**Kick-off: benchtop gantry robot with two loading tables, for glue and magnets**

A contract assembler needs this machine for the plants where it sets up and maintains its own lines. It will take 60 a year. Its people now glue magnets into small housings by hand, and some go in the wrong way round.

**The work**
- Housings have a base just under 90 mm square and are up to 40 mm high. They sit in holders of 100 x 150 mm. Both tools must reach the whole holder on either table.
- The operator loads one table while the machine works on the other. Each loading opening is at least 250 mm wide and 200 mm high.
- Magnets are 4 mm across and 3 mm thick, with either pole up. They are pressed flush with 200 N and placed within 0.2 mm. The machine holds at least 100 of each polarity.
- Glue comes in 100 ml cartridges, at 4 bar, through Luer needles. Operators weigh test shots at the machine.

**Ratings**
- 10 kg on each table, 5 kg on each vertical axis.
- 600 mm/s along and across, 400 mm/s up and down, with at least 80 mm of lift.
- 220 V, 500 W; workshop air at 5 to 6 bar; 10 to 35 °C indoors.

**Limits**
- 1,000 mm wide, 1,200 mm deep and 900 mm high, with everything at its furthest travel. 100 kg at most.
- Loading side to ISO 13855, reach elsewhere to ISO 13857. The front guard and control panel take a 100 N push or pull.
- Plant technicians change belts, motors, tools and electrics on the bench with hand tools.

We have milling, turning, sheet metal, welding, printing and assembly in house. Outside suppliers cover castings, mouldings, profiles, gears, coatings, circuit boards and standard motion, air and control parts.

## Design

## What the housing and the magnet ask

200 N at 5 bar needs 400 mm² of piston. A 25 mm bore has 491 mm² and gives 245 N, or 295 N at 6 bar. A table therefore carries 10 x 9.81 + 295 = 393 N, and the same 295 N pushes the magnet head upward.

## Two tools, two tables

| Choice | Taken | Alternative | Why it loses |
|---|---|---|---|
| Tools | a gantry each | both on one gantry | one table could not be glued while the other gets magnets |
| Travel along the machine | tables move | gantries move | a loaded table is about 13 kg; a loaded carriage is as heavy before its beam is added |
| Gantries | back to back | both facing forward | the rear head is shut in behind the front beam. With 150 mm of hand room the tools stand about 430 mm apart, which saves about 120 mm of stroke but buries the magnet refill |
| Drive along and across | belt, 60 mm a turn | 16 mm lead screw | 600 mm/s takes 2,250 rpm, where a stepper has little torque; the belt needs 600 rpm |
| Vertical drive | 16 mm lead ball screw | the same belt | a 1 N m brake holds 105 N on the pulley and 393 N on the screw; the punch pushes back with 295 N |

Back to back, needle and nozzle stand 552 mm apart. Covering a 150 mm holder under both takes 702 mm, so the tables run 740 mm. The carriages run 520 mm and the vertical axes 100 mm.

## Force at each axis

Masses are estimates and leave out rotors and screws. On the vertical axis these use up the 23 N in hand, so its ramp is to be tested. Ramps are 0.2 s along and across, and 0.1 s vertically.

| Axis | Needs | Planned running force | Hardest-loaded guide block |
|---|---|---|---|
| Table | 13 x 3 + 5 = 44 N | 60 N (0.57 N m; motor holds 1.2) | 98 x (1 + 58/26 + 75/55) = 0.45 kN of 3.72 |
| Carriage | 13 x 3 + 5 = 44 N | 90 N (0.86 N m; motor holds 1.9) | 295 x 193 / 58 / 2 = 0.49 kN of 4.61 |
| Vertical | 8.5 x (9.81 + 4) = 117 N | 140 N (0.36 N m; motor holds 1.2) | 295 x 112 / 48 / 2 = 0.34 kN of 3.72 |

The motors run open loop and home on switches. Urethane buffers end each range.

The beam is an open channel for rails and belt in front of a closed box that holds the motor. Its 3 mm top and bottom skins alone give I = 2 x 3 x 100 x 48.5² = 1.4 million mm⁴, so 295 N at mid-span bends it by 0.02 mm. The nozzle stands 204 mm from the beam's web, so twist matters more and must be measured.

## Getting one magnet out of a stack

Two clear tubes hold one polarity each: 432 / 3 = 144 magnets. A brass shuttle with two pockets slides 20 mm, filling one pocket while the other stands over the nozzle. A pin in its slot stops both strokes. An O-ring of 3.8 mm bore catches the magnet until the punch comes. Punch and nozzle are of austenitic stainless steel, so the magnet stays in the housing.

Pins set the press and the feeder on one 13 mm plate, so that the punch enters the 4.3 mm nozzle.

## Keeping glue pressure in

The cartridge leans 31 degrees in a turned barrel. Its rim stands 2 mm proud of the barrel, so the cap squeezes a 3 mm ring by 0.6 mm on the rim alone. A small air cylinder lifts the valve's stem 3 mm. The valve body slides down out of its frame for cleaning.

## Hands at the front

Light curtains cover z = 286 to 521 mm. Beds and nests stand in the way lower down, so a clear 5 mm pane closes that part, up to 291 mm. Nests are loaded over its edge. At the end of travel the fixture stays 25 mm behind the pane.

A curtain is muted only while two switches see its table at home and a third sees the glue carriage far enough away.

## Pieces

At 60 machines a year, long constant sections are worth a die, and the rest comes from plate, bar and sheet without tooling.

| Pieces | Material | Process, and what it asks |
|---|---|---|
| Sides, nose, beds, saddles, columns, beams, yokes, Z housings, slides, covers | 6063-T6 | extruded; one section throughout, with seats and holes machined afterwards |
| Tables, end blocks, head plates, barrel clamp, brackets for bearing and nut | 6061-T6 | milled from plate; inside corners carry a cutter radius |
| Cross bars, small blocks | 6061-T6 | sawn flat bar, drilled in jigs |
| Deck, floor, rear panel | 5052-H32 | laser-cut; tapped afterwards |
| Chain, controller and scale brackets | DC01 steel | laser-cut, bent, coated |
| Belt clamps | S235 steel | milled; inductive switches must see them |
| Barrel, cap; nozzle, punch, stem | 6061-T6; stainless | turned |
| Fixture plates; nests | phenolic; PA6 | milled |
| Guard pane | PC | milled from sheet; end holes leave 0.75 mm each way for warmth |

Bought: rails, motors, belts, screws, bearings, cylinders, valves, drag chains, curtains, safety relay, drivers, supplies, dispense controller and scale.

## Leads and hoses

Drag chains serve both tables and both carriages. Electrics stand on a floor plate that slides out to the rear. Every lead from the frame reaches it through one of two service loops, which allow 1,000 mm of pull.

## Building and servicing it

1. Bolt the sides to the bars; add feet and deck.
2. Fit beds, rails, motors and belts, then saddles, covers, nose and tables.
3. Build each beam on the bench and set it on its columns' pins.
4. Hang the Z housings; fit screws, motors and heads.
5. Add posts, curtains, pane and accessories.
6. Wire the floor plate behind the machine, slide it in and close the rear panel.

The nose pulls off after four screws and gives access to the table belts' tension screws.

## Check against the brief

| Target | Verdict |
|---|---|
| Load one table, work on the other | **missed**: the leaning cartridge passes above the right bay, where it can hit a loading hand. It must stand upright beside the valve, clear of that bay; its holder is to be worked out |
| Whole holder, both tools | met: 702 of 740 mm used along, 2 x 192 = 384 of 520 mm across |
| Housing 40 mm high | met: raised tools clear it by 54 mm. Walls front and rear alone would let it slide sideways, so the nest also has a stop on each side. Both pairs stand 90 mm apart; each nest is to be milled to its own housing's measured base, as play there adds to the magnet's |
| Openings 250 x 200 mm | met without the doors, whose frames must leave 250 x 200 free: 295 x 230 |
| 200 N, flush | to be tested: 245 N at 5 bar is before friction, and the punch stands 35 mm off the cylinder's axis. It passes the nozzle by 0.5 mm |
| 100 magnets of each polarity | met: 144 |
| No magnet the wrong way round | **missed**: nothing senses the poles, so a stack loaded upside down goes in wrong throughout. Each tube needs a pole sensor that stops the shuttle; the model has none yet |
| Placement within 0.2 mm | **missed** on paper: the magnet's play in the bore alone is 0.15 mm each way, and the plate bends 0.09 mm at the nozzle under 295 N. That makes 0.24 mm before axes and nest add theirs. It needs a closer bore, a stiffer plate and a nest plastic that swells less in damp air than PA6; then to be tested |
| 100 ml cartridge at 4 bar, Luer needles | the needle fits, and the cartridge holds 855 x 117 = 100,000 mm³ under its piston; 23 mm less would leave only about 80 ml. The bought cartridge's size and the seal are to be tested |
| Weighing test shots | met: scale on the right side |
| 10 kg and 5 kg | met at the guides, as above |
| 600 and 400 mm/s | to be tested for lost steps |
| 80 mm of lift | met: 96 mm inside the soft limits |
| 1,000 x 1,200 x 900 mm | met without the panels and doors, which must stay inside the limits too, even with the doors open: about 910 x 1,080 x 816, with hoses and magnet tubes at full travel |
| 100 kg | open: 75 kg planned, about 86 kg summed by piece, both without panels, doors and divider; to be weighed with them |
| 220 V, 500 W | supplies total 350 + 150 W of output, so at full load their losses take the mains draw past 500 W. The drivers' currents are to be set to keep it below; mains draw to be tested |
| Air at 5 to 6 bar | to be tested at 5 bar, with the press force |
| 10 to 35 °C | pane met: it grows 0.4 mm each way; the rest to be tested |
| ISO 13855 | **missed**: 2,000 mm/s x 0.12 s = 240 mm before the curtain's own delay; the needle is about 150 mm behind it. Each opening needs a door that stays locked until its table stands at home and both carriages are away, and keeps them there while it is open, which costs time at every load. The model that follows has no doors, panels or divider yet, and its cartridge still leans; these four, the missing pole sensors and the magnets' placement hold up its release |
| ISO 13857 | **missed**: sides, rear and top are open for refilling, and nothing divides the bays. The machine needs panels there, with interlocked doors for refilling, and a divider up to the crossing tools, lower where the magnet shuttle's cylinder reaches past the middle while it serves the left table; the reach over it and the panels' weight, with 14 kg in hand, are to be worked out |
| 100 N on guard and panel | pane stress met: 0.203 x 100 x 345 / 533 = 13 MPa, where polycarbonate yields at about 60; it bends about 20 mm, which leaves only 5 of the 25 mm of finger room, so the locked doors must keep fingers out until the table stands, even past a pane that is pushed in. Stiffness, the doors' too, and the panel's hold are to be tested |
| Service on the bench | met; an X motor needs its beam lifted off, four bolts |
| 60 a year | processes suit it; not costed |

design.py (build123d, millimetres) builds the pieces and their assembly, and ends with product, the parts list, where each made piece names the folder of its shop programs. Part 1 of 6:

FILE: design.py
"""Benchtop twin-table gantry robot that dispenses glue and presses in magnets.

Two tables (Y1, Y2) run under two gantries that stand back to back. The front gantry (X1, Z1) carries the
glue valve and its cartridge; the rear one (X2, Z2) is the same gantry turned half round, with the magnet press.
"""

import math
from collections import defaultdict
from contextlib import contextmanager

from build123d import *


X, Y, Z = Vector(1, 0, 0), Vector(0, 1, 0), Vector(0, 0, 1)
BOTH = (-1, 1)

# ---- Stock and fasteners
PANEL_T, STEEL_T, PLATE_T, BEND_R = 3.04, 1.9, 7.94, 2.5
THREAD_PITCH = {2: 0.4, 3: 0.5, 4: 0.7, 5: 0.8, 6: 1.0, 8: 1.25}
TAP_DRILL = {2: 1.6, 3: 2.5, 4: 3.3, 5: 4.2, 6: 5.0, 8: 6.8}
CLEARANCE = {2: 2.4, 3: 3.4, 4: 4.5, 5: 5.5, 6: 6.6, 8: 9.0}
COUNTERBORE = {3: 6.5, 4: 8.2, 5: 10, 6: 11, 8: 14}
CAP_HEAD = {2: (3.8, 1.5), 3: (5.5, 2.5), 4: (7, 3), 5: (8.5, 4), 6: (10, 5), 8: (13, 6)}  # ISO 4762: head, key
BUTTON_HEAD = {3: (5.7, 2), 4: (7.6, 2.5), 5: (9.5, 3), 6: (10.5, 4)}  # ISO 7380: head, key
NYLON_NUT = {3: (5.5, 2.4, 4), 4: (7, 3.2, 5)}  # ISO 10511: across flats, hexagon's height, height
CLINCH_HOLE, CLINCH_BODY, CLINCH_SHANK = 5.4, (7.9, 2), 0.9  # self-clinching nut M4
LEAD_IN = 0.4
EDGE_BREAK = 0.25  # on cut edges that a hand or a lead meets; they are drawn square
PIN, FRAME_PIN, PIN_PLAY = (4, 10), (6, 16), 0.03  # ISO 2338, pressed in half way; the mate has a reamed hole and a slot

# ---- Base: y = 0 at the deck's front edge
DECK, SKIRT, FLOOR = 160, 10, 19
BASE_HALF, SIDE_T, SIDE_WALL, SIDE_SKIN = 330, 20, 3, 2.1
INNER_HALF = BASE_HALF - SIDE_T
SIDE_FRONT, SIDE_REAR = 12, 977
FLOOR_TOP, DECK_UNDER = FLOOR + PANEL_T, DECK - PANEL_T
PANEL_GAP = 0.4
LEDGE_W, LEDGE_ROOT, LEDGE_LIP, LEDGE_TOP, FLOOR_HALF = 33, 9, 30, 24.5, 285  # the floor plate slides out to the rear in the ledges' grooves
FLOOR_BLOCK_X, FLOOR_BLOCK_H, FLOOR_BLOCK_SCREWS = 200, 16, 20  # they fix it to the rear panel
RIB_Z, RIB_H = (35, 105), 13  # solid ribs that take the column and post screws
BAR_T, BAR_H = 12.7, 31.75  # cross bars
FRONT_BAR_Y, REAR_BAR_Y, BED_BAR_Y = SIDE_FRONT + BAR_T / 2, SIDE_REAR - BAR_T / 2, (130, 480, 830)
BAR_SCREW_Z = (-8, -24)  # from the bar's top
BAR_SIDE_X, BAR_SIDE_Z = 100, -19
BAR_HOLE_D, BAR_HOLE_X = 18, (14, 42, 70, 122, 150, 178, 220, 270)  # lightening holes
NOSE_PIN_X, NOSE_PIN_Z = 230, 145  # the nose hangs on two pins in the front bar
TONGUE_Y, TONGUE_Z, TONGUE_H, TONGUE_T = (-15, 98), 65, 16, 7  # a tongue at each end of the nose is screwed to the side from outside
TONGUE_CAP_SCREWS, TONGUE_SIDE_SCREWS = (-9, 5), (64, 90)
FOOT_X, FOOT_Y, FOOT_D, FOOT_H = 294, (90, 920), 30, 15
LOOM_HOLE_D, LOOM_HOLE_Z = 31, 70  # the gantry's looms enter between the columns
NOSE_TIP, NOSE_BROW, NOSE_CHIN, FASCIA, NOSE_WALL = -37, 120, 98, -20, 3
NOSE_HALF = BASE_HALF - PANEL_T
NOSE_FACE = [(SIDE_FRONT, DECK), (0, DECK, 4), (NOSE_TIP, NOSE_BROW, 4), (NOSE_TIP, NOSE_CHIN, 2), (-28, 96, 4), (FASCIA, 84, 12), (FASCIA, SKIRT, 1)]
NOSE_SILL = (18, 23)  # stops the floor plate
NOSE_BACK = [(-17, SKIRT), (-17, NOSE_SILL[0]), (SIDE_FRONT, NOSE_SILL[0]), (SIDE_FRONT, NOSE_SILL[1]), (-10, NOSE_SILL[1], 1), (-10, 28, 2), (-17, 28, 1), (-17, 85, 12),
             (-26.5, 98.5, 2), (-26.5, 107, 2), (-34, 107, 1), (-34, 118.82, 1), (1.31, 157, 1), (4, 157, 0.5), (4, 138, 1), (SIDE_FRONT, 138)]
NOSE_PORTS = [(8, 153), (-31.5, 102.5), (-15, 23)]
SLOPE = math.degrees(math.atan2(DECK - NOSE_BROW, -NOSE_TIP))
BUTTON_X, STOP_X, BUTTON_HOLE, STOP_HOLE = (-125, 111, 162, 264), 213, 19.5, 22.5
SOCKET_X, ROCKER_X, FASCIA_Z = -246, 230, 46
SOCKET_CUT, SOCKET_SCREWS, ROCKER_CUT, CUT_OUT_R = (19.6, 11.4), 25, (28.7, 22.2), 1.7  # DE-9 socket; 31 x 25 rocker
FAN_AT, FAN_SIZE, FAN_FLANGE, FAN_SCREWS, VENT_X, VENT_PITCH = (-60, 68), 80, 4, 71.5, 50, 9  # rear panel
INLET_AT, INLET_CUT, INLET_SCREWS = (-255, 70), (27.5, 32), 40  # IEC 60320 C14
AIR_SET_AT, AIR_SET_SCREWS, AIR_HOLE_X = (265, 95), 28, 195
GROMMET_HOLE, DECK_GROMMET, DECK_WINDOW = 16, (285, 935), (112, 324)
DECK_FRONT_WINDOW, DECK_REAR_WINDOW, DECK_WINDOW_X, DECK_WINDOW_R = (26, 118), (842, 926), 15, 10  # under the beds' ends: beside the tensioner's slot, and round the motor
INLET_TABS, ROCKER_TABS = (-9, 0, 9), (10, 11)  # the rocker's two poles lie side by side along its pivot

# ---- Electrics on the floor plate
MOTOR_SUPPLY = dict(at=(-178, 760), size=(115, 215, 30), screws=(50, 150), m=4)
CONTROL_SUPPLY = dict(at=(-67, 730), size=(97, 159, 30), screws=(77, 117), m=3)
DRIVER_AT, DRIVER_SIZE, DRIVER_SCREWS = [(x, y) for x in (46, 172) for y in (580, 710, 840)], (118, 76, 34), 110
RELAY_AT, RELAY_SIZE, RELAY_SCREWS = (-190, 240), (150, 90, 45), 142
CONTACTOR_AT, CONTACTOR_SIZE, CONTACTOR_SCREWS = [(-185, 450), (-100, 450)], (68, 58, 50), 60
SHUNT_AT, SHUNT_SIZE, SHUNT_SCREWS = (20, 450), (100, 56, 30), 92
DUMP_AT, DUMP_SIZE, DUMP_SCREWS = (175, 470), (46, 66, 35), 38
TERMINALS_AT, TERMINALS_SIZE, TERMINALS_SCREWS = (-120, 540), (130, 24, 18), 122
VALVES_AT, VALVES_SIZE, VALVES_SCREWS = (175, 250), (90, 60, 22), 78
DRIVER_WAYS, RELAY_WAYS, CONTACTOR_WAYS, SHUNT_WAYS, TERMINALS_WAYS = (1, 12), (2, 24), (2, 5), (1, 2), (1, 16)  # rows of terminals, and terminals in a row
DRIVER_TERMINALS = {"plus": 0, "minus": 1, "motor": 2, "signal": 6}  # each lead's first terminal on a driver; the motor takes four, step, direction and enable six
RELAY_CORES = {  # the terminals that each lead takes on the safety relay, in their order
    "stop": 4, "reset": 2, "y1 emitter": 2, "y1 receiver": 4, "y2 emitter": 2, "y2 receiver": 4, "y1 mute": 3, "y2 mute": 3,
    "supply": 2, "contactor 1": 2, "contactor 2": 2, "feedback": 2, "dump valve": 2, "y1 zone": 3, "y2 zone": 3, "y1 home": 2, "y2 home": 2, "tripped": 2, "armed": 2,
}
LOOP_X, LOOP_Y, LOOP_PITCH = 258, (390, 892), 2  # the leads' two service loops: from the clip on the floor plate to the crown of the bend
CLIP_BORE, CLIP_T, CLIP_W, CLIP_SCREW = 30, 1.2, 12, 24
DUCT_SIZE, DUCT_WALL, DUCT_Y, DUCT_SCREWS = (40, 430, 25), 1.2, 630, 380
BOARD_AT, BOARD_SIZE, BOARD_SCREWS, STANDOFF_H = (0, 250), (200, 130, 1.6), [(x, y) for x in (-95, 0, 95) for y in (-60, 60)], 10
AXES, CYLINDERS, BUTTONS = ("x1", "z1", "y1", "x2", "z2", "y2"), ("valve", "punch", "shuttle"), ("start left", "start right", "reset", "purge")
INPUT_PORTS = (*BUTTONS, "safety relay", "y1 part", "y2 part", "punch reeds", "shuttle reeds", *[f"{axis} home" for axis in AXES])
SOLENOIDS = (*CYLINDERS, "return")  # the shuttle's valve has a second coil for its return, and stays as it is when both are off
OUTPUT_PORTS = ("z1 brake", "z2 brake", *[f"{name} solenoid" for name in SOLENOIDS], "dispenser", "stack light", "fan")
BOARD_PORTS = {  # the middles of the board's plugs
    **{f"{axis} driver": (x, 56) for axis, x in zip(AXES, (-60, -40, -20, 20, 40, 60))},
    **{name: (x, -56) for name, x in zip(INPUT_PORTS, (*range(-84, -23, 10), -12, *range(12, 85, 12)))},
    **{name: (91, y) for name, y in zip(OUTPUT_PORTS, (-36, -27, -18, -9, 0, 9, 20, 33, 45))},
    "24 V": (-91, 37), "0 V": (-91, 33), "pendant": (-91, -10), "contactors": (76, 56),
}
EARTH_STUDS, LUG_T = [(x, 895, 0) for x in range(-225, -104, 20)], 1.6
NOSE_EARTH, DECK_EARTH, REAR_EARTH, SIDE_EARTH_Y = (185, 3), (0, 945), (-205, 60), 950

# ---- Guides, motors and belts
RAIL_12 = dict(w=12, h=8, waist=10, pitch=25, top=13, gap=3, block=(45.4, 27), steel=32.4, holes=(20, 20), deep=3.5)  # miniature 12, long block
RAIL_15 = dict(w=15, h=10, waist=12.6, pitch=40, top=16, gap=4, block=(42.1, 32), steel=26.7, holes=(20, 25), deep=4)  # miniature 15
RAIL_SINK, SHOULDER_H, SECOND_RAIL_PLAY = 4.5, 1.5, 0.3
CARRIAGE_T, CARRIAGE_SINK = 6.5, 3.5
MOTOR_SIDE, MOTOR_BOLTS, MOTOR_PILOT, MOTOR_FLANGE = 56.4, 47.14, 38.1, 5  # NEMA 23
SHAFT_D, SHAFT_L, SHAFT_FLAT, PILOT_BORE = 8, 21, 3.5, 38.2
SHORT_MOTOR, LONG_MOTOR, ROTOR_D, BRAKE_D, BRAKE_L = 56, 76, 38, 50, 30
MOTOR_SOCKET, MOTOR_SOCKET_X = (10, 16, 10), 33
BELT_PITCH, BELT_W, PULLEY_TEETH = 3, 15, 20  # HTD 3M
BELT_LAND, BELT_BACK, TOOTH_W, TOOTH_H = 9.17, 10.35, 2.1, 1.2
PULLEY_L, PULLEY_FLANGE_D, PULLEY_FLANGE_T = 17.6, 23, 1
BELT_Z, BELT_ROOM = 9.4, 19  # from the web to the belt's middle and to the carriage
IDLER_CORE_L, IDLER_SLOT, IDLER_FOOT_D, IDLER_FOOT_H, IDLER_BORE, IDLER_SLEEVE = 15, 4, 12.2, 4.3, 5.1, 7.4
TENSIONER_X, TENSIONER_W, TENSIONER_H, JACK_DEPTH = (-16, 7), 16, 14, 9
JAW_L, JAW_H, JAW_SCREWS, JAW_SCREW_Y, JAW_TEETH, JAW_FIRST_TOOTH = 36, 18, 28, 5.4, 5, 3.75
JAW_EAR, KEEPER_SCREW_Z, KEEPER_HEEL = (14, 6), 0.5, 2  # the jaws' ears stand in a window of the carriage
TOOTHED_JAW, BACK_JAW = (2.8, BELT_LAND), (BELT_BACK, 17.4)  # their two faces
HOME_SIZE, HOME_SCREWS, HOME_AT, HOME_LEAD_X, HOME_LEAD_D = (24, 8, 9.5), 14, (48, -2.2), 19, 7  # 1 from the clamp, 1.8 from the tips of the belt's teeth
MUTE_X, MUTE_LEAD_X = 73, 110  # a table's second switch, in line with its home switch
BUFFER_D, BUFFER_H, BUFFER_STUD, BUFFER_PITCH = 10, 8, 4.5, 14

# ---- Table axes: x = 0 on the axis, z = 0 on the deck
TABLE_X, Y_STROKE = 150, 740
BED_Y, BED_HALF, BED_WEB, BED_SEAT, BED_PAD = (18, 932), 60, 3, 9, 18
BED_PORT, COVER_PORT, BED_SCREW_X = (44.5, 8), (55.5, 27), 53
Y_COVER_TOP, Y_COVER_T, Y_END_T, Y_END_SINK, Y_BUFFER_X, Y_BUFFER_Z = 32, 1.6, 10, 4, 45.5, 23
Y_BUFFERS = [(s * x, 0, Y_BUFFER_Z) for s in BOTH for x in (BUFFER_PITCH / 2, Y_BUFFER_X)]  # they meet the saddle on both sides of the guide blocks
AXLE_KEY_HOLE = 11  # in the cover over the idler's axle
Y_RAIL_X, Y_RAIL_L, Y_RAIL_HOLES, Y_RAIL_MID, Y_BLOCK_Y = 26, 900, 35, 475, 55
Y_IDLER, Y_MOTOR = 46, 894
TABLE_Y, SADDLE_L, SADDLE_UNDER = 105, 158, BED_WEB + BELT_ROOM
SADDLE_SEAT, SADDLE_PAD = 41, 63  # the edges of its milled faces
TABLE_SIZE, TABLE_Z, TABLE_SCREWS = (150, 160, 10), 33, (138, 100)
FIXTURE_SIZE, FIXTURE_SHIFT, FIXTURE_SCREWS, FIXTURE_SINK = (155, 166, 11), 8, (118, 136), 5.5  # set in toward the machine's middle
DOWEL_D, DOWEL_L, DOWEL_Y, DOWEL_SEAT = 6, 40, (-42, 30), 8  # uneven, so that plates and nest go on one way only
NEST_SIZE, NEST_WALLS, NEST_FLOOR, NEST_RIB, NEST_BAY = (100, 150, 35), (-57, 33), 12, (23, 27), (-66, 58)
NEST_SCREWS, NEST_GRIP, NEST_GROOVES = [(30, 66), (37, -40)], 10, (-25, 5, 35)
NEST_STOP_X, NEST_STOP_Y = 45, (-20, 0)  # side stops, between the switches' levers and clear of the grooves
PART_SWITCH_Y, PART_SWITCH_Z, PART_SWITCH_T, PART_SWITCH_TAB_Y, PART_SWITCH_TAB_Z = (-66, 48), (15, 24.5), 6.4, -4.75, (14, 27)
LEVER_T, LEVER_W, LEVER_Y, LEVER_REACH, LEVER_LIFT = 0.4, 3, (-6, 22), 7, 2.5  # from hinge to tip; the tip stands in the nest, above the seat
Y_CHAIN = dict(w=24, h=15, r=45, pitch=20, wall=2, cheek=4, screws=(11, 23))
Y_CHAIN_X, Y_CHAIN_BEND, Y_CHAIN_UPPER, Y_CHAIN_LOWER = 101, 78, 44, 790
Y_BRACKET_W, Y_BRACKET_SCREWS = 30, 16

# ---- Gantries: origin in the middle of the beam's web, the carriage toward -y
GANTRY_MID, WEB_Y, BEAM_Z, X_STROKE = 446.5, 362, 475, 520
BEAM_HALF_H, BEAM_FRONT, BEAM_BACK, BEAM_WEB, BEAM_WALL, BEAM_SEAT, BEAM_PAD = 50, -32, 68, 4, 3, -3, 19.5
BEAM_PORTS = [(y, s * 42) for y in (7, 38) for s in BOTH]
COLUMN_T, COLUMN_W, COLUMN_Y, COLUMN_PORT, COLUMN_SCREW_Y, COLUMN_WALL = 30, 90, 23, 33, 17, 4
COLUMN_TOP = BEAM_Z - BEAM_HALF_H
COLUMN_FLUTES = (-31, -8, 8, 31)
COLUMN_PIN_Y, BEAM_PINS, YOKE_PINS = 41, [(0.5, s * 25) for s in BOTH], 44
MOTOR_END_POCKET, IDLER_END_POCKET, END_POCKET_H = ((6, 47), 17), ((20, 47), 26), 68  # from y to y, and depth
COLUMN_AT = (WEB_Y + COLUMN_Y, 2 * GANTRY_MID - WEB_Y - COLUMN_Y)
ACCESSORY_Z, ACCESSORY_SCREWS = 335, (30, 20)
END_BLOCK_SINK, COLUMN_BOLT_SINK, X_JACK_SINK = 12, 36, 17.5
X_COVER_BACK, X_COVER_T, X_COVER_FLAT, X_COVER_HALF, X_COVER_SCREW = -38, 3, 26, 38.5, (352, 15)
X_RAIL_Z, X_RAIL_L, X_RAIL_HOLES, X_BLOCK_X, X_PULLEY_X, MOTOR_WINDOW = 29, 650, 16, 40, 293, 60
X_PLATE_SIZE, X_BUFFER_Y = (124, 92), -23.5
X_BUFFERS = [(0, X_BUFFER_Y, k * BUFFER_PITCH) for k in range(-2, 3)]  # they meet the carriage plate in front of the guide blocks
YOKE_L, YOKE_BACK, YOKE_T, YOKE_FACE, YOKE_EAR = 100, -BELT_ROOM - CARRIAGE_T, 6, -44, (39.5, 43.5)
YOKE_SCREWS, Z_MOUNT_SCREWS, YOKE_HALF_H, YOKE_FLANGE = (80, 16), (78, 104), 60, 10
GLUE_X, MAGNET_X = -47, -259
X_CHAIN = dict(w=50, h=24, r=73, pitch=28, wall=2.5, cheek=5, screws=(12, 28))
X_CHAIN_Y, X_CHAIN_RUN, X_CHAIN_END, X_BRACKET_W = 20, (-225, 260), -20, 42
CHAIN_RIB_W, CHAIN_RIB_T = 8, 6.5  # the beam's top is thicker where the chain is screwed on
LOOM_TIE_AT, LOOM_TIE_EYE, LOOM_TIE_BORE, LOOM_TIE_BAND, LOOM_TIE_FOOT = (315, -14, BEAM_HALF_H), (7, 19), 11.5, (3.6, 1.2), 2  # holds the controller's loom on the front beam
GLUE_CHAIN_UPPER, MAGNET_CHAIN_UPPER = 218, 340
ZONE_STRIP, ZONE_STRIP_Y, ZONE_STRIP_SCREWS, ZONE_LINES = (75, 275), (-17, 5), 90, (7, 38)  # steel under the front beam, where the glue slide can stop short of a bay
ZONE_SWITCH, ZONE_SWITCH_Y, ZONE_ARM_W, ZONE_ARM_SCREWS = (27, 10, 6.5), -11, 32, 20

# ---- Z axes: origin at the foot of the housing's back, the head toward -y
Z_HALF, Z_DEPTH, Z_LENGTH, Z_BACK, Z_SEAT, Z_PAD, Z_STROKE = 51, 80, 314, 5, 9, 19, 100
GLUE_HANG, MAGNET_HANG = 90, 63  # from the housing's foot up to the beam's middle
GLUE_LIFT, MAGNET_LIFT = 22, 70  # how far each slide stands above the bottom of its stroke
Z_LIP, Z_PORTS = 45.6, [(s * x, y) for s in BOTH for x, y in ((46.5, -5.5), (48.3, -74))]
Z_END_T, Z_LUG, Z_COVER_BACK, Z_COVER_T, Z_COVER_HALF, Z_COVER_SCREW = 8, (22, 7, 10), -81, 3, 39.5, (15, 5)
Z_RAIL_X, Z_RAIL_L, Z_RAIL_HOLES, Z_RAIL_MID = 27, 200, 8, 104
SCREW_Y, SCREW_D, SCREW_LEAD, SCREW_SHOULDER = -48, 16, 16, 160  # ball screw 16 x 16
NUT_D, NUT_L, NUT_FLANGE, NUT_BOLT_CIRCLE = 32, 38, (53, 38, 10), 42
FIXED_BEARING, FLOATING_BEARING = (12, 15.8, 24, 6), (10, 12.9, 19, 5)  # 6901 and 6800: bore, inner ring, outside, width
BEARING_BLOCK_Z, BEARING_BLOCK_T, BEARING_NECK, NECK_SCREW_X, RETAINER_SCREWS = 154, 17.7, 11.5, 6, 34
NECK_SEAT, NUT_PLAY = 4.2, 0.4  # the neck's seat is cut with the rails' seats; the nut centres itself on the screw before it is tightened
COUPLING_Z, COUPLING_L, MOTOR_PLATE_Z, MOTOR_PLATE_T, MOTOR_PLATE_HALF, MOTOR_PLATE_SCREW_X = 184, 26, 211, 10, 31, 25
SLIDE_L, SLIDE_LOWEST, SLIDE_BACK, SLIDE_FACE, SLIDE_EAR = 127, 8, -22, -93, (40.5, 44.3)
SLIDE_BLOCK_Z = (23, 71)
NUT_BRACKET_Z, NUT_BRACKET_SIZE, NUT_BRACKET_SCREW_X, NUT_BRACKET_SINK = 15, (58, 40.5, 20), 23.5, 6
Z_BUFFER_Y, Z_FOOT_BUFFER_Y, Z_HOME_AT, Z_CABLE_HOLE = -23, -26.5, (8.5, 184.5), (-34, -43, 16)
Z_FOOT_BUFFERS = [(k * BUFFER_PITCH, Z_FOOT_BUFFER_Y, 0) for k in range(-1, 2)]  # they meet the slide in front of the guide blocks
HOME_PAD = (7.938, 6.35)  # lifts the home switch level with the steel of the upper guide block
CHAIN_SCREW_RISE, CHAIN_SCREW_X = 145, 12  # the chain bracket's screws, above the beam's middle
HEAD_HALF, HEAD_T, HEAD_SINK, HEAD_SCREWS = 52, 8, 4.3, [(s * 45, -15 - 34 * k) for s in BOTH for k in range(4)]
HEAD_PINS = [(s * 46, 0, -66) for s in BOTH]

# ---- Glue head: origin at the top of the slide's face
HEAD_PLATE = [(-HEAD_HALF, 0, 1), (-HEAD_HALF, -195, 7), (-30, -195, 3), (-30, -165, 7), (HEAD_HALF, -165, 3), (HEAD_HALF, 0, 1)]
HEAD_WINDOW = [(-15, -25, 5), (-15, -111, 5), (15, -111, 5), (15, -25, 5)]
TOOL_SCREWS, TOOL_SPARE_HOLES = [(s * 25, z) for s in BOTH for z in (-29, -90)], [(-25, -72)]
TOOL_PINS = [(-25, -HEAD_T, z) for z in (-113, -52)]
TOOL_FACE = -HEAD_T - PLATE_T
VALVE_X, VALVE_Y, TILT_Z, TILT = 5, -42, -225, 31  # the cartridge's axis meets the valve's at TILT_Z
WING_S, WING_T = (80, 266), (-30, 34)  # the tool plate's wing, along and across the cartridge
BARREL_D, BARREL_BORE, BARREL_NOSE_D, BARREL_OUTLET, BARREL_THREAD, BARREL_PITCH = 44, 36, 24, 14, 42, 1.5
BARREL_S = (164, 178, 196, 324, 343)  # nose, shoulder, top of the cone, start of the thread, mouth
CARTRIDGE_RIM = 345  # it stands proud of the barrel's mouth, so that the gasket bears on it alone
CAP_GASKET, GASKET_SQUEEZE = (30, 42.5, 3), 0.6  # it snaps into the relief behind the cap's thread, and comes off with the cap
GASKET_S = CARTRIDGE_RIM - GASKET_SQUEEZE
CAP_D, CAP_S = 48, (325.5, GASKET_S + CAP_GASKET[2], 359)  # rim, floor, top
CLAMP_S, CLAMP_L, CLAMP_HALF, CLAMP_SCREW_T, REST_HALF, REST_SCREW_T = 253, 18, 28, 21, 19, 12
EXHAUST_T, EXHAUST_SCREWS, TIE_S = -21, 9, 214
BARREL_RELIEF, CAP_RELIEF, PUNCH_RELIEF = (39.8, 3), (42.6, 4), (2.3, 1.1)  # thread reliefs: diameter, width
FRAME_X, FRAME_TOP, FRAME_FOOT, FRAME_BAR, FRAME_FRONT, FRAME_SCREW_Z = (-27, 19), -161, -249, 9, -56, (-180, -205)
FRAME_PIN_Z, FRAME_GROOVE, GROOVE_PLAY = (-214, -168), 1.5, 0.06  # the valve body slides up a groove to its shoulder
JOINT_D, JOINT_L, JOINT_THREAD = 9, 13, 6  # floating joints between the rods and the stem and shuttle
VALVE_BODY_TOP, VALVE_BODY_RIGHT, VALVE_BODY_W, VALVE_LUG, VALVE_KNOB_Z, VALVE_SCREW_Z, VALVE_INLET_Z = -230, 16, 24, (-8, -213), -220, -241, -240
VALVE_STEM_D, VALVE_STROKE, GLAND_SCREWS, STEM_SEAL, SEAT_BORE, NEEDLE_TIP = 3, 3, 16, (3, 1.5), 1.5, -272  # inside of the valve
SMALL_CYLINDER, SMALL_CYLINDER_SCREWS, SMALL_CYLINDER_L, SMALL_ROD_L = 27.5, (16, 16), 60, 52  # compact cylinder 12 x 25
VALVE_ROD_OUT, VALVE_PORTS = 15, (14, 51)  # the seat stops the rod short of its stroke; the adjuster sets the lift
MAST_X, MAST_D, MAST_L = -35, 7.94, 180
MAST_LAP, MAST_SCREW_Z = 70, (-22, -62)  # it runs down behind the head plate

# ---- Magnet head: origin at the top of the slide's face
MAGNET_PLATE = [(-HEAD_HALF, 0, 2), (-HEAD_HALF, -205, 2), (55, -205, 3), (55, -241, 3), (-48, -241, 1), (-48, -248, 3), (-65, -248, 2),
                (-65, -281, 2), (58, -281, 2), (58, -264, 3), (67, -264, 2), (67, -165, 4), (HEAD_HALF, -150, 4), (HEAD_HALF, 0, 2)]
MAGNET_SPARE_HOLES = [(11, -247), (11, -257), (48, -257)]
MAGNET_T, MAGNET_WINDOW = 13, ((-33, 33), (-106, -42))  # 295 N on the punch bend the plate by 0.09 at the nozzle
PRESS_SIZE, PRESS_Z, PRESS_PLATE, PRESS_STROKE, PRESS_GUIDE_X = (104, 38, 61), -212, (-13, -2), 30, 39
PRESS_SCREWS, PRESS_PORTS = [(s * 20, z) for s in BOTH for z in (29, 53)], (11, 46)  # from the cylinder's lower face
PRESS_PINS = [(s * 20, 41) for s in BOTH]
PUNCH_Y, PUNCH_D, PUNCH_TIP, PUNCH_STUD = -67, 3.6, -269.5, 6.5
ARM_W, ARM_T, ARM_SCREWS, ARM_PINS = 27, 10, (17, 24), 26  # the arm lies under the ram's plate
ARM_Z, PRESS_Y = PRESS_Z + PRESS_PLATE[0] - ARM_T, -MAGNET_T - PRESS_SIZE[1] / 2
MAGNET_BORE, TUBE_X, TUBE_D, TUBE_WALL, TUBE_L, TUBE_SOCKET = 4.3, 20, 6.35, 1, 432, 12  # for magnets 4 x 3
FEEDER_X, FEEDER_Z, FEEDER_REAR, FEEDER_SCREW_X, CHANNEL = (-55, 52), (-281, -271), -81, (-18, 45), (12, 3.2)
LID_H, LID_HALF, LID_NOTCH, LID_SCREW_X, LID_SCREW_Y = 20, 13.5, (14.5, 4), (-44, 40), 9.5
FEEDER_PIN_X, LID_PINS, LID_PIN_PLAY = (28, -42), [(s * 30, 10) for s in BOTH], 0.1
SHUTTLE_X, SHUTTLE_T, SHUTTLE_LUG, SHUTTLE_PLAY, SHUTTLE_ROD_Z = (-66, 46), 2.66, 13, 0.2, -266
SHUTTLE_ROD_OUT, SHUTTLE_PORTS = 27, (6, 54)
SHUTTLE_CYLINDER_X = SHUTTLE_X[0] - JOINT_L - SHUTTLE_ROD_OUT
STOP_PIN_X, STOP_PIN_D, STOP_PIN_L, STOP_PIN_SEAT, STOP_SLOT_W = -48, 4, 8, 5.2, 4.4  # the pin ends both strokes, 2.5 short of the cylinder's own ends
NOZZLE_D, NOZZLE_SEAT, NOZZLE_MOUTH, NOZZLE_TIP = 7.5, 6, 0.3, -299
NOZZLE_RING, NOZZLE_RING_Z, NOZZLE_GROOVE = (3.8, 1), 4, (5.8, 1.1)  # an O-ring above the tip catches the fed magnet
STAY_Z, STAY_W, STAY_LEG, STAY_SCREWS, STAY_HOLE, STAY_GRIP = -10, 60, 30, 30, 9.5, 6  # grommets of this bore grip the tubes

# ---- Posts, curtains and what hangs on the sides
POST, POST_TOP, POST_Y, CENTRE_POST_Y, POST_CAP_T = 30, 538, 35, 25, 4
POST_SLOT, POST_LIP = [(4.1, 15), (4.1, 12.8), (8.25, 12.8), (8.25, 9.8), (4.4, 6)], 2.2  # half of a slot 8
POST_FOOT, POST_FOOT_SCREW_X, POST_FOOT_REAR_Y, POST_FOOT_SINK = (48, 44, 12), 19.5, 40, 8.5
POST_BLOCK_L, POST_BLOCK_SINK = 22, 5.5  # under the foot's rear screws
SLOT_LEAD, POST_LEAD_Z, LEAD_HOLE = (5, 3.5), 135, 4.5  # where the curtains' leads run in the slots and enter the base
CURTAIN_SIZE, CURTAIN_Z, CURTAIN_SCREW_Z, CURTAIN_SINK, CURTAIN_BLIND = (10, 28, 267), 270, (7, 260), 4, 16
GUARD_T, GUARD_R, GUARD_NOSE_GAP, GUARD_LAP, FINGER_ROOM = 5, 5, 3, 5, 25  # a clear pane shuts the openings under the curtains' fields; finger room to ISO 13854
GUARD_Y, GUARD_Z = TABLE_Y - FIXTURE_SIZE[1] / 2 - FINGER_ROOM, (DECK + GUARD_NOSE_GAP, CURTAIN_Z + CURTAIN_BLIND + GUARD_LAP)
GUARD_SPACER_D, GUARD_SPIGOT_D, GUARD_SPIGOT_L = 14, 6.5, GUARD_T + 0.3  # the screws clamp the spacers and not the pane
GUARD_CENTRE_HOLE, GUARD_END_HOLE = 7, 8  # the pane grows from its middle when warm
GUARD_SCREW_PITCH, LARGE_WASHER = 96, (4.3, 12, 1)  # ISO 7093 M4
LAMP_X, LAMP_Y, LAMP_Z, LAMP_D, LAMP_SCREWS, LAMP_FOOT, LAMP_FOOT_T = -383, 37, 516, 47, 26, 44, 5
LENS_Z, LENS_H, LAMP_H = (136, 187, 238), 39, 290
LAMP_BRACKET_SCREWS, LAMP_BRACKET_Z, LAMP_ANGLE = 14, 15, (50.8, 38.1, 4.76)
CONTROLLER_AT, CONTROLLER_SIZE, CONTROLLER_SCREWS = (396, 318, 214), (70, 152, 187), (24, 36)
DISPLAY_Z, GAUGE_Z, REGULATOR_Z, CONTROLLER_GLAND = 146, 94, 33, (20, 25)
PENDANT_HOLDER = (80, 36, 39)
SCALE_AT, SCALE_SIZE, SCALE_SCREWS, SHELF_SCREWS = (408, 192, 78), (126, 124, 44), 80, 70


# ======== Features, used inside BuildPart

CUT = Mode.SUBTRACT
STANDING = (Align.CENTER, Align.CENTER, Align.MIN)


def grid(across, along, z=0):
    """The four corners of a pattern about the origin."""
    return [(i * across / 2, j * along / 2, z) for i in BOTH for j in BOTH]


def row(pitch, count):
    return [(k - (count - 1) / 2) * pitch for k in range(count)]


def span(size, middle=0):
    return middle - size / 2, middle + size / 2


def whole(half):
    """An outline from its half on the positive side of the first coordinate."""
    return half + [(-p[0], *p[1:]) for p in reversed(half)]


def swapped(points):
    return [(p[1], p[0], *p[2:]) for p in points]


def rectangle(u, v, radius=0):
    return [(u[0], v[0], radius), (u[1], v[0], radius), (u[1], v[1], radius), (u[0], v[1], radius)]


def outline(corners, *voids):
    """A sketch through corners (u, v) or (u, v, radius), less its voids."""
    with BuildSketch(mode=Mode.PRIVATE) as sketch:
        with BuildLine():
            Polyline(*[p[:2] for p in corners], close=True)
        make_face()
        for radius in sorted({p[2] for p in corners if len(p) > 2 and p[2]}):
            rounded = [p[:2] for p in corners if p[2:] == (radius,)]
            fillet([v for v in sketch.vertices() if any(math.dist((v.X, v.Y), p) < 1e-4 for p in rounded)], radius)
        for void in voids:
            add(outline(void), mode=CUT)
    return sketch.sketch


def prism(section, axis, limits, mode=Mode.ADD):
    """Extrudes a sketch or a list of corners along "x" (drawn in y, z), "y" (in x, z) or "z" (in x, y)."""
    plane, way = {"x": (Plane.YZ, X), "y": (Plane.XZ, Y), "z": (Plane.XY, Z)}[axis]
    sketch = outline(section) if isinstance(section, list) else section
    extrude(Pos(way * limits[0]) * (plane * sketch), amount=limits[1] - limits[0], dir=way, mode=mode)


def block(x, y, z, mode=Mode.ADD):
    with Locations((sum(x) / 2, sum(y) / 2, sum(z) / 2)):
        Box(abs(x[1] - x[0]), abs(y[1] - y[0]), abs(z[1] - z[0]), mode=mode)


def turned(profile, mode=Mode.ADD):
    """Revolves corners (radius, z) about z."""
    revolve(Plane.XZ * outline(profile), Axis.Z, mode=mode)


def facing(spot, way, x=None):
    """The place at spot whose z points along way."""
    return Plane(origin=spot, x_dir=x, z_dir=way).location


def rod(d, spots, way, length, mode=Mode.ADD):
    with Locations(*[facing(p, way) for p in spots]):
        Cylinder(d / 2, length, align=STANDING, mode=mode)


def hexagon(flats, limits, mode=Mode.ADD):
    prism([(flats / math.sqrt(3) * math.cos(k * math.pi / 3), flats / math.sqrt(3) * math.sin(k * math.pi / 3)) for k in range(6)], "z", limits, mode)


def hole(kind, d, spots, way, depth):
    """Holes of one kind: drill, counterbore, thread, blind thread (its tap drill goes three pitches further) or seat."""
    rod(d, spots, way, depth, CUT)
    if kind == "blind thread":
        rod(TAP_DRILL[d], spots, way, depth + 3 * THREAD_PITCH[d], CUT)
    if kind == "seat":
        with Locations(*[facing(p, way) for p in spots]):
            Cone(d / 2 + LEAD_IN, d / 2, LEAD_IN, align=STANDING, mode=CUT)


def drilled(d, spots, way, depth):
    hole("drill", d, spots, way, depth)


def counterbored(d, spots, way, depth):
    hole("counterbore", d, spots, way, depth)


def cleared(m, spots, way, depth, sink=0):
    """Clearance holes for M screws, counterbored by sink."""
    drilled(CLEARANCE[m], spots, way, depth)
    if sink:
        counterbored(COUNTERBORE[m], spots, way, sink)


def tapped_through(m, spots, way, depth):
    hole("thread", m, spots, way, depth)


def tapped(m, spots, way, depth):
    hole("blind thread", m, spots, way, depth)


def seat(d, spot, way, depth):
    """A bored or reamed seat with its lead-in."""
    hole("seat", d, [spot], way, depth)


def pocket(sketch, way, depth):
    """A milled pocket; the sketch lies on the face that it opens."""
    extrude(sketch, amount=depth, dir=way, mode=CUT)


def pin_seats(spots, way, pin=PIN):
    """H7 seats in which pins are tight."""
    hole("seat", pin[0], spots, way, pin[1] / 2)


def pin_slot(spot, way, along, depth, d):
    pocket(facing(spot, way, along) * outline(rectangle(span(d + 2), span(d + PIN_PLAY), 0.45 * d)), way, depth)


def pin_holes(spots, way, depth=PIN[1] / 2 + 1, d=PIN[0]):
    """For two pins: a reamed hole, and a slot that points at it."""
    seat(d + PIN_PLAY, spots[0], way, depth)
    pin_slot(spots[1], way, Vector(spots[0]) - Vector(spots[1]), depth, d)


def angle(flat, upright, width, t=STEEL_T):
    """Sheet with one bend: a leg on z = 0 along x, a leg on x = 0 along z, free corners rounded."""
    prism([(0, 0, BEND_R + t), (flat, 0), (flat, t), (t, t, BEND_R), (t, upright), (0, upright)], "y", span(width))
    prism(rectangle((-flat, flat), span(width), 3), "z", (0, upright), Mode.INTERSECT)
    prism(rectangle(span(width), (-upright, upright), 3), "x", (0, flat), Mode.INTERSECT)


def on(place, *spots):
    """Spots given in a place's coordinates, in those of the piece."""
    return [(place * Pos(p)).position for p in spots]


def on_slope(x):
    """The middle of the nose's sloping panel, z outward."""
    return Pos(x, NOSE_TIP / 2, (DECK + NOSE_BROW) / 2) * Rot(SLOPE, 0, 0)


Y_DRIVE = facing((0, Y_IDLER, BED_WEB), Z, Y)  # a belt drive: origin on the web under the idler, x toward the motor
X_DRIVE = facing((X_PULLEY_X, 0, 0), -Y, -X)
CARTRIDGE = Pos(VALVE_X, VALVE_Y, TILT_Z) * Rot(0, TILT, 0)  # z along the cartridge
JAW_SPOTS = [(x, JAW_SCREW_Y) for x in span(JAW_SCREWS)]  # along and across the belt
JAW_WINDOW = rectangle(span(JAW_EAR[0] + 5), (-BACK_JAW[1] - 1, 1 - TOOTHED_JAW[0]), 3)
NUT_BOLTS = [(NUT_BOLT_CIRCLE / 2 * math.cos(math.radians(a)), NUT_BOLT_CIRCLE / 2 * math.sin(math.radians(a))) for a in (30, 150, 210, 330)]


def block_screws(rail, across, along):
    """The screws of four guide blocks: across and along the rails."""
    return [(s * across + q, a + p) for s in BOTH for a in along for p, q, _ in grid(*rail["holes"])]


def idler_slot(drive):
    """Its two ends and its width."""
    return on(drive, (-IDLER_SLOT, 0, 0), (IDLER_SLOT, 0, 0)), CLEARANCE[5]


def switch_holes(drive, x, lead, web):
    into = -Plane(drive).z_dir
    tapped_through(3, on(drive, *[(u, HOME_AT[1], 0) for u in span(HOME_SCREWS, x)]), into, web)
    drilled(HOME_LEAD_D, on(drive, (lead, HOME_AT[1], 0)), into, web)


def belt_drive_holes(drive, centres, web, pad):
    """Motor pilot and bolts, the idler's slot, and the home switch's threads and lead hole, in a web."""
    into = -Plane(drive).z_dir
    drilled(PILOT_BORE, on(drive, (centres, 0, pad)), into, pad + web)
    tapped_through(4, on(drive * Pos(centres, 0, 0), *grid(MOTOR_BOLTS, MOTOR_BOLTS, pad)), into, pad + web)
    with BuildSketch(mode=Mode.PRIVATE) as slot:
        SlotCenterToCenter(2 * IDLER_SLOT, CLEARANCE[5])
    extrude(drive * slot.sketch, amount=web, dir=into, mode=CUT)
    switch_holes(drive, HOME_AT[0], HOME_LEAD_X, web)


# ======== Base


def side_section(hand):
    """A hollow plank with two solid ribs and a grooved ledge for the floor and the feet; x = 0 is its inner face."""
    edges = [SKIRT + SIDE_WALL, *[z + s * RIB_H / 2 for z in RIB_Z for s in BOTH], DECK - SIDE_WALL]
    groove, roof = FLOOR_HALF + 1 - INNER_HALF, FLOOR_TOP + PANEL_GAP
    shell = [(0, SKIRT, 1), (SIDE_T, SKIRT, 1), (SIDE_T, DECK, 2), (0, DECK, 1), (0, FLOOR, 1), (-LEDGE_ROOT, FLOOR, 1), (-LEDGE_ROOT, LEDGE_TOP, 1), (-LEDGE_LIP, LEDGE_TOP, 0.5),
             (-LEDGE_LIP, roof, 0.5), (groove, roof), (groove, FLOOR), (-LEDGE_W, FLOOR, 0.5), (-LEDGE_W, FOOT_H, 0.5), (0, FOOT_H)]
    voids = [rectangle((SIDE_WALL, SIDE_T - SIDE_SKIN), edges[k:k + 2], 1.5) for k in (0, 2, 4)]
    return outline(*[[(hand * p[0], *p[1:]) for p in loop] for loop in (shell, *voids)])


def base_side(hand):
    outer, inward = hand * SIDE_T, X * -hand
    with BuildPart() as side:
        prism(side_section(hand), "y", (SIDE_FRONT, SIDE_REAR))
        cleared(6, [(outer, y, DECK_UNDER + z) for y in (FRONT_BAR_Y, *BED_BAR_Y, REAR_BAR_Y) for z in BAR_SCREW_Z], inward, SIDE_T, SIDE_T - SIDE_WALL)
        tapped_through(8, [(outer, y + s * COLUMN_SCREW_Y, z) for y in COLUMN_AT for s in BOTH for z in RIB_Z], inward, SIDE_T)
        pin_seats([(outer, y, z) for y in COLUMN_AT for z in RIB_Z], inward, FRAME_PIN)
        drilled(5.2, [(outer, y, TONGUE_Z) for y in TONGUE_SIDE_SCREWS], inward, SIDE_SKIN)
        tapped_through(6, [(outer, POST_Y, z) for z in RIB_Z], inward, SIDE_T)
        drilled(LOOM_HOLE_D, [(outer, GANTRY_MID, LOOM_HOLE_Z)], inward, SIDE_T)
        cleared(6, [(outer, POST_Y, POST_LEAD_Z)], inward, SIDE_T)
        tapped(4, [(outer / 2, SIDE_REAR, z) for z in RIB_Z], -Y, 9)
        tapped_through(8, [(hand * (FOOT_X - INNER_HALF), y, FOOT_H) for y in FOOT_Y], Z, LEDGE_TOP - FOOT_H)
        tapped(4, [(0, SIDE_EARTH_Y, RIB_Z[1])], -inward, 10)
        if hand > 0:
            tapped(4, [(outer, y, RIB_Z[1]) for y in span(SHELF_SCREWS, SCALE_AT[1])], inward, 10)
    return side.part


def make_left_side():
    return base_side(-1)


def make_right_side():
    return base_side(1)


def bar_blank():
    block(span(2 * INNER_HALF), span(BAR_T), (-BAR_H, 0))
    for s in BOTH:
        tapped(6, [(s * INNER_HALF, 0, z) for z in BAR_SCREW_Z], X * -s, 15)


BED_SCREW_LINES = [s * TABLE_X + t * BED_SCREW_X for s in BOTH for t in BOTH]
NOSE_PINS = [(s * NOSE_PIN_X, SIDE_FRONT, NOSE_PIN_Z) for s in BOTH]


def make_cross_bar():
    with BuildPart() as bar:
        bar_blank()
        tapped(4, [(x, 0, 0) for x in BED_SCREW_LINES], -Z, 11.5)
        tapped_through(4, [(s * BAR_SIDE_X, BAR_T / 2, BAR_SIDE_Z) for s in BOTH], -Y, BAR_T)
        tapped(4, [(s * (LOOP_X - CLIP_SCREW), 0, -BAR_H) for s in BOTH], Z, 8.5)
        drilled(BAR_HOLE_D, [(s * x, BAR_T / 2, -BAR_H / 2) for s in BOTH for x in BAR_HOLE_X], -Y, BAR_T)
    return bar.part


def make_front_bar():
    with BuildPart() as bar:
        bar_blank()
        tapped(4, [(s * POST_FOOT_SCREW_X, 0, 0) for s in BOTH], -Z, 8)
        pin_holes([(x, -BAR_T / 2, z - DECK_UNDER) for x, _, z in NOSE_PINS], Y, 9, FRAME_PIN[0])
        cleared(5, [(s * POST_FOOT_SCREW_X, -BAR_T / 2, BAR_SIDE_Z) for s in BOTH], Y, BAR_T, POST_BLOCK_SINK)
        cleared(4, [(s * TABLE_X, -BAR_T / 2, PANEL_T - JACK_DEPTH) for s in BOTH], Y, BAR_T, 4.5)  # belt jack screws, reached with the nose off
    return bar.part


def make_post_block():
    """Backs the deck under the centre post's foot"""
    with BuildPart() as backing:
        block(span(BAR_T), (0, POST_BLOCK_L), (-BAR_H, 0))
        tapped(4, [(0, POST_FOOT_REAR_Y - SIDE_FRONT - BAR_T, 0)], -Z, 8)
        tapped(5, [(0, 0, BAR_SIDE_Z)], Y, 14)
    return backing.part


def nose_section():
    return outline(NOSE_FACE + NOSE_BACK)

def make_nose():
    with BuildPart() as nose:
        prism(nose_section(), "x", span(2 * NOSE_HALF))
        into = -Plane(on_slope(0)).z_dir
        drilled(BUTTON_HOLE, [on_slope(x).position for x in BUTTON_X], into, NOSE_WALL + 1)
        drilled(STOP_HOLE, [on_slope(STOP_X).position], into, NOSE_WALL + 1)
        for x, (w, h) in ((SOCKET_X, SOCKET_CUT), (ROCKER_X, ROCKER_CUT)):
            prism(rectangle(span(w, x), span(h, FASCIA_Z), CUT_OUT_R), "y", (FASCIA, FASCIA + NOSE_WALL), CUT)
        tapped_through(3, [(x, FASCIA, FASCIA_Z) for x in span(SOCKET_SCREWS, SOCKET_X)], Y, NOSE_WALL)
        pin_seats(NOSE_PINS, -Y, FRAME_PIN)
        cleared(4, [(*NOSE_EARTH, NOSE_SILL[0])], Z, NOSE_SILL[1] - NOSE_SILL[0])
        for s in BOTH:
            tapped(3, [(s * NOSE_HALF, y, z) for y, z in NOSE_PORTS], X * -s, 6)
    return nose.part


def make_nose_cap():
    with BuildPart() as cap:
        prism(NOSE_FACE + [(SIDE_FRONT, SKIRT)], "x", (0, PANEL_T))
        cleared(3, [(0, y, z) for y, z in NOSE_PORTS], X, PANEL_T)
        cleared(4, [(0, y, TONGUE_Z) for y in TONGUE_CAP_SCREWS], X, PANEL_T)
    return cap.part


def make_nose_tongue():
    """x = 0 on the nose cap; its stepped end lies behind the skin of the base's side"""
    (front, rear), step = TONGUE_Y, PANEL_T - SIDE_SKIN
    with BuildPart() as tongue:
        prism(rectangle(TONGUE_Y, span(TONGUE_H), 3), "x", (-TONGUE_T, step))
        block((0, step), (front, SIDE_FRONT + 2), span(TONGUE_H), CUT)
        tapped_through(4, [(0, y, 0) for y in TONGUE_CAP_SCREWS], -X, TONGUE_T)
        tapped_through(4, [(step, y, 0) for y in TONGUE_SIDE_SCREWS], -X, TONGUE_T + step)
    return tongue.part


Y_CHAIN_ANCHORS = [Y_CHAIN_BEND + Y_CHAIN_LOWER - d for d in Y_CHAIN["screws"]]


def make_deck():
    with BuildPart() as deck:
        prism(rectangle(span(2 * (INNER_HALF - PANEL_GAP)), (SIDE_FRONT + PANEL_GAP, SIDE_REAR - PANEL_GAP), 1), "z", (0, PANEL_T))
        cleared(4, [(x, y, 0) for x in BED_SCREW_LINES for y in (*BED_BAR_Y, REAR_BAR_Y)], Z, PANEL_T)
        for s in BOTH:
            prism(rectangle(span(DECK_WINDOW[0], s * TABLE_X), DECK_REAR_WINDOW, DECK_WINDOW_R), "z", (0, PANEL_T), CUT)
            for t in BOTH:
                prism(rectangle([s * TABLE_X + t * x for x in (DECK_WINDOW_X, DECK_WINDOW[0] / 2)], DECK_FRONT_WINDOW, DECK_WINDOW_R), "z", (0, PANEL_T), CUT)
            prism(rectangle(span(TENSIONER_W + 4, s * TABLE_X), (Y_IDLER - 21, Y_IDLER + MUTE_X + 13), 3), "z", (0, PANEL_T), CUT)
            for front, rear in zip(BED_BAR_Y, BED_BAR_Y[1:]):
                prism(rectangle(span(DECK_WINDOW[0], s * TABLE_X), span(DECK_WINDOW[1], (front + rear) / 2), DECK_WINDOW_R), "z", (0, PANEL_T), CUT)
            cleared(5, [(s * (POST / 2 - SLOT_LEAD[0]), CENTRE_POST_Y + SLOT_LEAD[1], 0)], Z, PANEL_T)
            drilled(GROMMET_HOLE, [(s * DECK_GROMMET[0], DECK_GROMMET[1], 0)], Z, PANEL_T)
            tapped_through(3, [(s * (TABLE_X + Y_CHAIN_X), y, 0) for y in Y_CHAIN_ANCHORS], Z, PANEL_T)
            cleared(4, [(s * POST_FOOT_SCREW_X, y, 0) for y in (FRONT_BAR_Y, POST_FOOT_REAR_Y)], Z, PANEL_T)
        cleared(4, [(*DECK_EARTH, 0)], Z, PANEL_T)
    return deck.part


FLANGED_UNITS = {"Stepper driver": (DRIVER_AT, DRIVER_SCREWS), "Safety relay": ([RELAY_AT], RELAY_SCREWS), "Contactor": (CONTACTOR_AT, CONTACTOR_SCREWS),
                 "Shunt regulator": ([SHUNT_AT], SHUNT_SCREWS), "Terminal strip": ([TERMINALS_AT], TERMINALS_SCREWS),
                 "Dump valve": ([DUMP_AT], DUMP_SCREWS), "Valve island": ([VALVES_AT], VALVES_SCREWS)}
UNIT_SCREWS = [(x, at[1], 0) for spots, pitch in FLANGED_UNITS.values() for at in spots for x in span(pitch, at[0])]
SUPPLY_SCREWS = {supply["m"]: on(Pos(*supply["at"]), *grid(*supply["screws"])) for supply in (MOTOR_SUPPLY, CONTROL_SUPPLY)}
FLOOR_CLIP_SCREWS, FLOOR_DUCT_SCREWS = [(s * (LOOP_X - CLIP_SCREW), LOOP_Y[0], 0) for s in BOTH], on(Pos(0, DUCT_Y), *grid(2 * LOOP_X, DUCT_SCREWS))
FLOOR_SCREWS = [(x, REAR_BAR_Y, 0) for s in BOTH for x in span(FLOOR_BLOCK_SCREWS, s * FLOOR_BLOCK_X)]


def make_floor_plate():
    with BuildPart() as floor:
        prism(rectangle(span(2 * FLOOR_HALF), (SIDE_FRONT + PANEL_GAP, SIDE_REAR - PANEL_GAP), 2), "z", (0, PANEL_T))
        cleared(4, SUPPLY_SCREWS[4] + FLOOR_SCREWS + EARTH_STUDS, Z, PANEL_T)
        cleared(3, SUPPLY_SCREWS[3], Z, PANEL_T)
        drilled(CLINCH_HOLE, UNIT_SCREWS + FLOOR_CLIP_SCREWS, Z, PANEL_T)
        tapped_through(3, on(Pos(*BOARD_AT), *BOARD_SCREWS) + FLOOR_DUCT_SCREWS, Z, PANEL_T)
    return floor.part


def make_floor_block():
    """Fixes the floor plate to the rear panel"""
    with BuildPart() as corner:
        block(span(BAR_H), span(BAR_T), (0, FLOOR_BLOCK_H))
        tapped_through(4, [(x, 0, 0) for x in span(FLOOR_BLOCK_SCREWS)], Z, FLOOR_BLOCK_H)
        tapped_through(4, [(0, BAR_T / 2, FLOOR_BLOCK_H / 2)], -Y, BAR_T)
    return corner.part


REAR_SCREWS = whole([*[(INNER_HALF + SIDE_T / 2, z) for z in RIB_Z], (BAR_SIDE_X, DECK_UNDER + BAR_SIDE_Z), (FLOOR_BLOCK_X, FLOOR_TOP + FLOOR_BLOCK_H / 2)])


def make_rear_panel():
    """Carries fan, mains inlet and air set"""
    grille = [rectangle(span(5, FAN_AT[0] + x), span(2 * round(math.sqrt(38**2 - x**2)) - 2, FAN_AT[1]), 2) for x in row(VENT_PITCH, 8)]
    vents = [rectangle(span(5, VENT_X + 40 + x), span(70, FAN_AT[1]), 2) for x in row(VENT_PITCH, 12)]
    inlet = rectangle(span(INLET_CUT[0], INLET_AT[0]), span(INLET_CUT[1], INLET_AT[1]), 2)
    with BuildPart() as panel:
        prism(outline(rectangle(span(2 * BASE_HALF), (SKIRT, DECK), 2), inlet, *grille, *vents), "y", (0, PANEL_T))
        drilled(5.2, [(x, 0, z) for x, z in REAR_SCREWS], Y, PANEL_T)
        cleared(4, [(FAN_AT[0] + x, 0, FAN_AT[1] + z) for x, z, _ in grid(FAN_SCREWS, FAN_SCREWS)], Y, PANEL_T)
        tapped_through(3, [(x, 0, INLET_AT[1]) for x in span(INLET_SCREWS, INLET_AT[0])], Y, PANEL_T)
        cleared(4, [(x, 0, AIR_SET_AT[1]) for x in span(AIR_SET_SCREWS, AIR_SET_AT[0])] + [(REAR_EARTH[0], 0, REAR_EARTH[1])], Y, PANEL_T)
        drilled(GROMMET_HOLE, [(AIR_HOLE_X, 0, AIR_SET_AT[1])], Y, PANEL_T)
    return panel.part


def make_motion_board():
    with BuildPart() as board:
        block(span(BOARD_SIZE[0]), span(BOARD_SIZE[1]), (0, BOARD_SIZE[2]))
        drilled(3.2, [(x, y, 0) for x, y in BOARD_SCREWS], Z, BOARD_SIZE[2])
    return board.part


# ======== Belt drive pieces, shared by X and Y


def make_tension_block():
    """Lies behind the web. The jack screw draws it along the slot; the idler's axle then clamps it."""
    with BuildPart() as tensioner:
        prism(rectangle(TENSIONER_X, span(TENSIONER_W), 1), "z", (-TENSIONER_H, 0))
        tapped_through(5, [(0, 0, 0)], -Z, TENSIONER_H)
        tapped(4, [(TENSIONER_X[0], 0, -JACK_DEPTH)], X, 9)
    return tensioner.part


def idler_foot_profile():
    rim, ring = IDLER_FOOT_D / 2, IDLER_SLEEVE / 2
    return [(ring, IDLER_FOOT_H), (ring, IDLER_FOOT_H - 0.5), (rim, IDLER_FOOT_H - 0.5), (rim, 0)]


def make_idler_foot():
    """Bridges the slot, and bears on the lower bearing's inner ring."""
    with BuildPart() as foot:
        turned([(IDLER_BORE / 2, IDLER_FOOT_H), *idler_foot_profile(), (IDLER_BORE / 2, 0)])
    return foot.part


def jaw_blank(jaw):
    prism(whole([(JAW_L / 2, -JAW_H), (JAW_L / 2, 0), (JAW_EAR[0] / 2, 0, 2.1), (JAW_EAR[0] / 2, JAW_EAR[1])]), "y", jaw)


def make_belt_clamp():
    """Its HTD 3M grooves hold five teeth of each end of the belt. It is of steel, for the switches that see its plain side."""
    with BuildPart() as jaw:
        jaw_blank(TOOTHED_JAW)
        with Locations(*[(s * (JAW_FIRST_TOOTH + k * BELT_PITCH), BELT_LAND, -JAW_H / 2) for s in BOTH for k in range(JAW_TEETH)]):
            Box(TOOTH_W, 2 * TOOTH_H, 2 * JAW_H, mode=CUT)
        tapped(3, [(x, y, 0) for x, y in JAW_SPOTS], -Z, 6)
        tapped_through(4, [(0, BELT_LAND, KEEPER_SCREW_Z)], -Y, BELT_LAND - TOOTHED_JAW[0])
    return jaw.part


def make_belt_keeper():
    """Its screw rocks it about its heel onto the backs of the belt's ends (300 N), which closes the belt to a loop on the bench."""
    with BuildPart() as jaw:
        jaw_blank(BACK_JAW)
        block(span(JAW_EAR[0]), (BELT_LAND, BELT_BACK), (JAW_EAR[1] - KEEPER_HEEL, JAW_EAR[1]))
        cleared(4, [(0, BACK_JAW[1], KEEPER_SCREW_Z)], -Y, BACK_JAW[1] - BELT_BACK, HEAD_SINK)
    return jaw.part


# ======== Table axes

Y_SHOULDERS = (-Y_RAIL_X - RAIL_12["w"] / 2 - SECOND_RAIL_PLAY, Y_RAIL_X + RAIL_12["w"] / 2)
Y_RAIL_SCREWS = [(s * Y_RAIL_X, Y_RAIL_MID + y) for s in BOTH for y in row(RAIL_12["pitch"], Y_RAIL_HOLES)[::2]]


def y_bed_section():
    def half(shoulder):
        ridge = BED_SEAT + SHOULDER_H
        return [(BED_HALF, 0), (BED_HALF, 13, 1), (57.5, 13, 1), (57.5, BED_WEB), (48.5, BED_WEB), (48.5, 12.5, 2), (40.5, 12.5, 1), (40.5, ridge),
                (shoulder, ridge), (shoulder, BED_SEAT), (BED_PAD, BED_SEAT), (BED_PAD, BED_WEB)]

    return outline(half(Y_SHOULDERS[1]) + whole(half(-Y_SHOULDERS[0]))[12:])


def make_y_bed():
    with BuildPart() as bed:
        prism(y_bed_section(), "y", BED_Y)
        tapped_through(3, [(x, y, 0) for x, y in Y_RAIL_SCREWS], Z, BED_SEAT)
        cleared(4, [(s * BED_SCREW_X, y, 0) for s in BOTH for y in BED_BAR_Y], Z, BED_WEB)
        belt_drive_holes(Y_DRIVE, Y_MOTOR - Y_IDLER, BED_WEB, BED_SEAT - BED_WEB)
        switch_holes(Y_DRIVE, MUTE_X, MUTE_LEAD_X, BED_WEB)
        for y, way in zip(BED_Y, (Y, -Y)):
            tapped(4, [(s * BED_PORT[0], y, BED_PORT[1]) for s in BOTH], way, 11.5)
    return bed.part


def y_cover_section():
    return outline(whole([(BED_HALF, Y_COVER_TOP, 3), (BED_HALF, 23, 1), (51.5, 23, 1), (51.5, Y_COVER_TOP - Y_COVER_T, 1)]))


def make_y_cover():
    with BuildPart() as cover:
        prism(y_cover_section(), "y", BED_Y)
        drilled(AXLE_KEY_HOLE, [(0, Y_IDLER, Y_COVER_TOP)], -Z, Y_COVER_T)
        for y, way in zip(BED_Y, (Y, -Y)):
            tapped(3, [(s * COVER_PORT[0], y, COVER_PORT[1]) for s in BOTH], way, 7)
    return cover.part


def make_y_end_plate():
    with BuildPart() as plate:
        prism(whole([(BED_HALF, 0), (BED_HALF, Y_COVER_TOP, 3)]), "y", (-Y_END_T, 0))
        cleared(4, [(s * BED_PORT[0], -Y_END_T, BED_PORT[1]) for s in BOTH], Y, Y_END_T, Y_END_SINK)
        cleared(3, [(s * COVER_PORT[0], -Y_END_T, COVER_PORT[1]) for s in BOTH], Y, Y_END_T, Y_END_SINK)
        tapped(3, Y_BUFFERS, -Y, BUFFER_STUD + 1)
    return plate.part


SADDLE_BLOCK_SCREWS = block_screws(RAIL_12, Y_RAIL_X, span(2 * Y_BLOCK_Y))
SADDLE_JAW_SCREWS = [(-across, along) for along, across in JAW_SPOTS]


def saddle_section():
    """The wings dip under the cover's edges and rise outside it."""
    top, edge = SADDLE_UNDER + CARRIAGE_T, TABLE_SIZE[0] / 2
    return outline(whole([(SADDLE_SEAT, SADDLE_UNDER), (SADDLE_SEAT, 14.5, 1), (edge, 14.5, 1), (edge, TABLE_Z), (SADDLE_PAD, TABLE_Z), (SADDLE_PAD, 21.5, 1), (50, 21.5, 1), (50, top, 1)]))
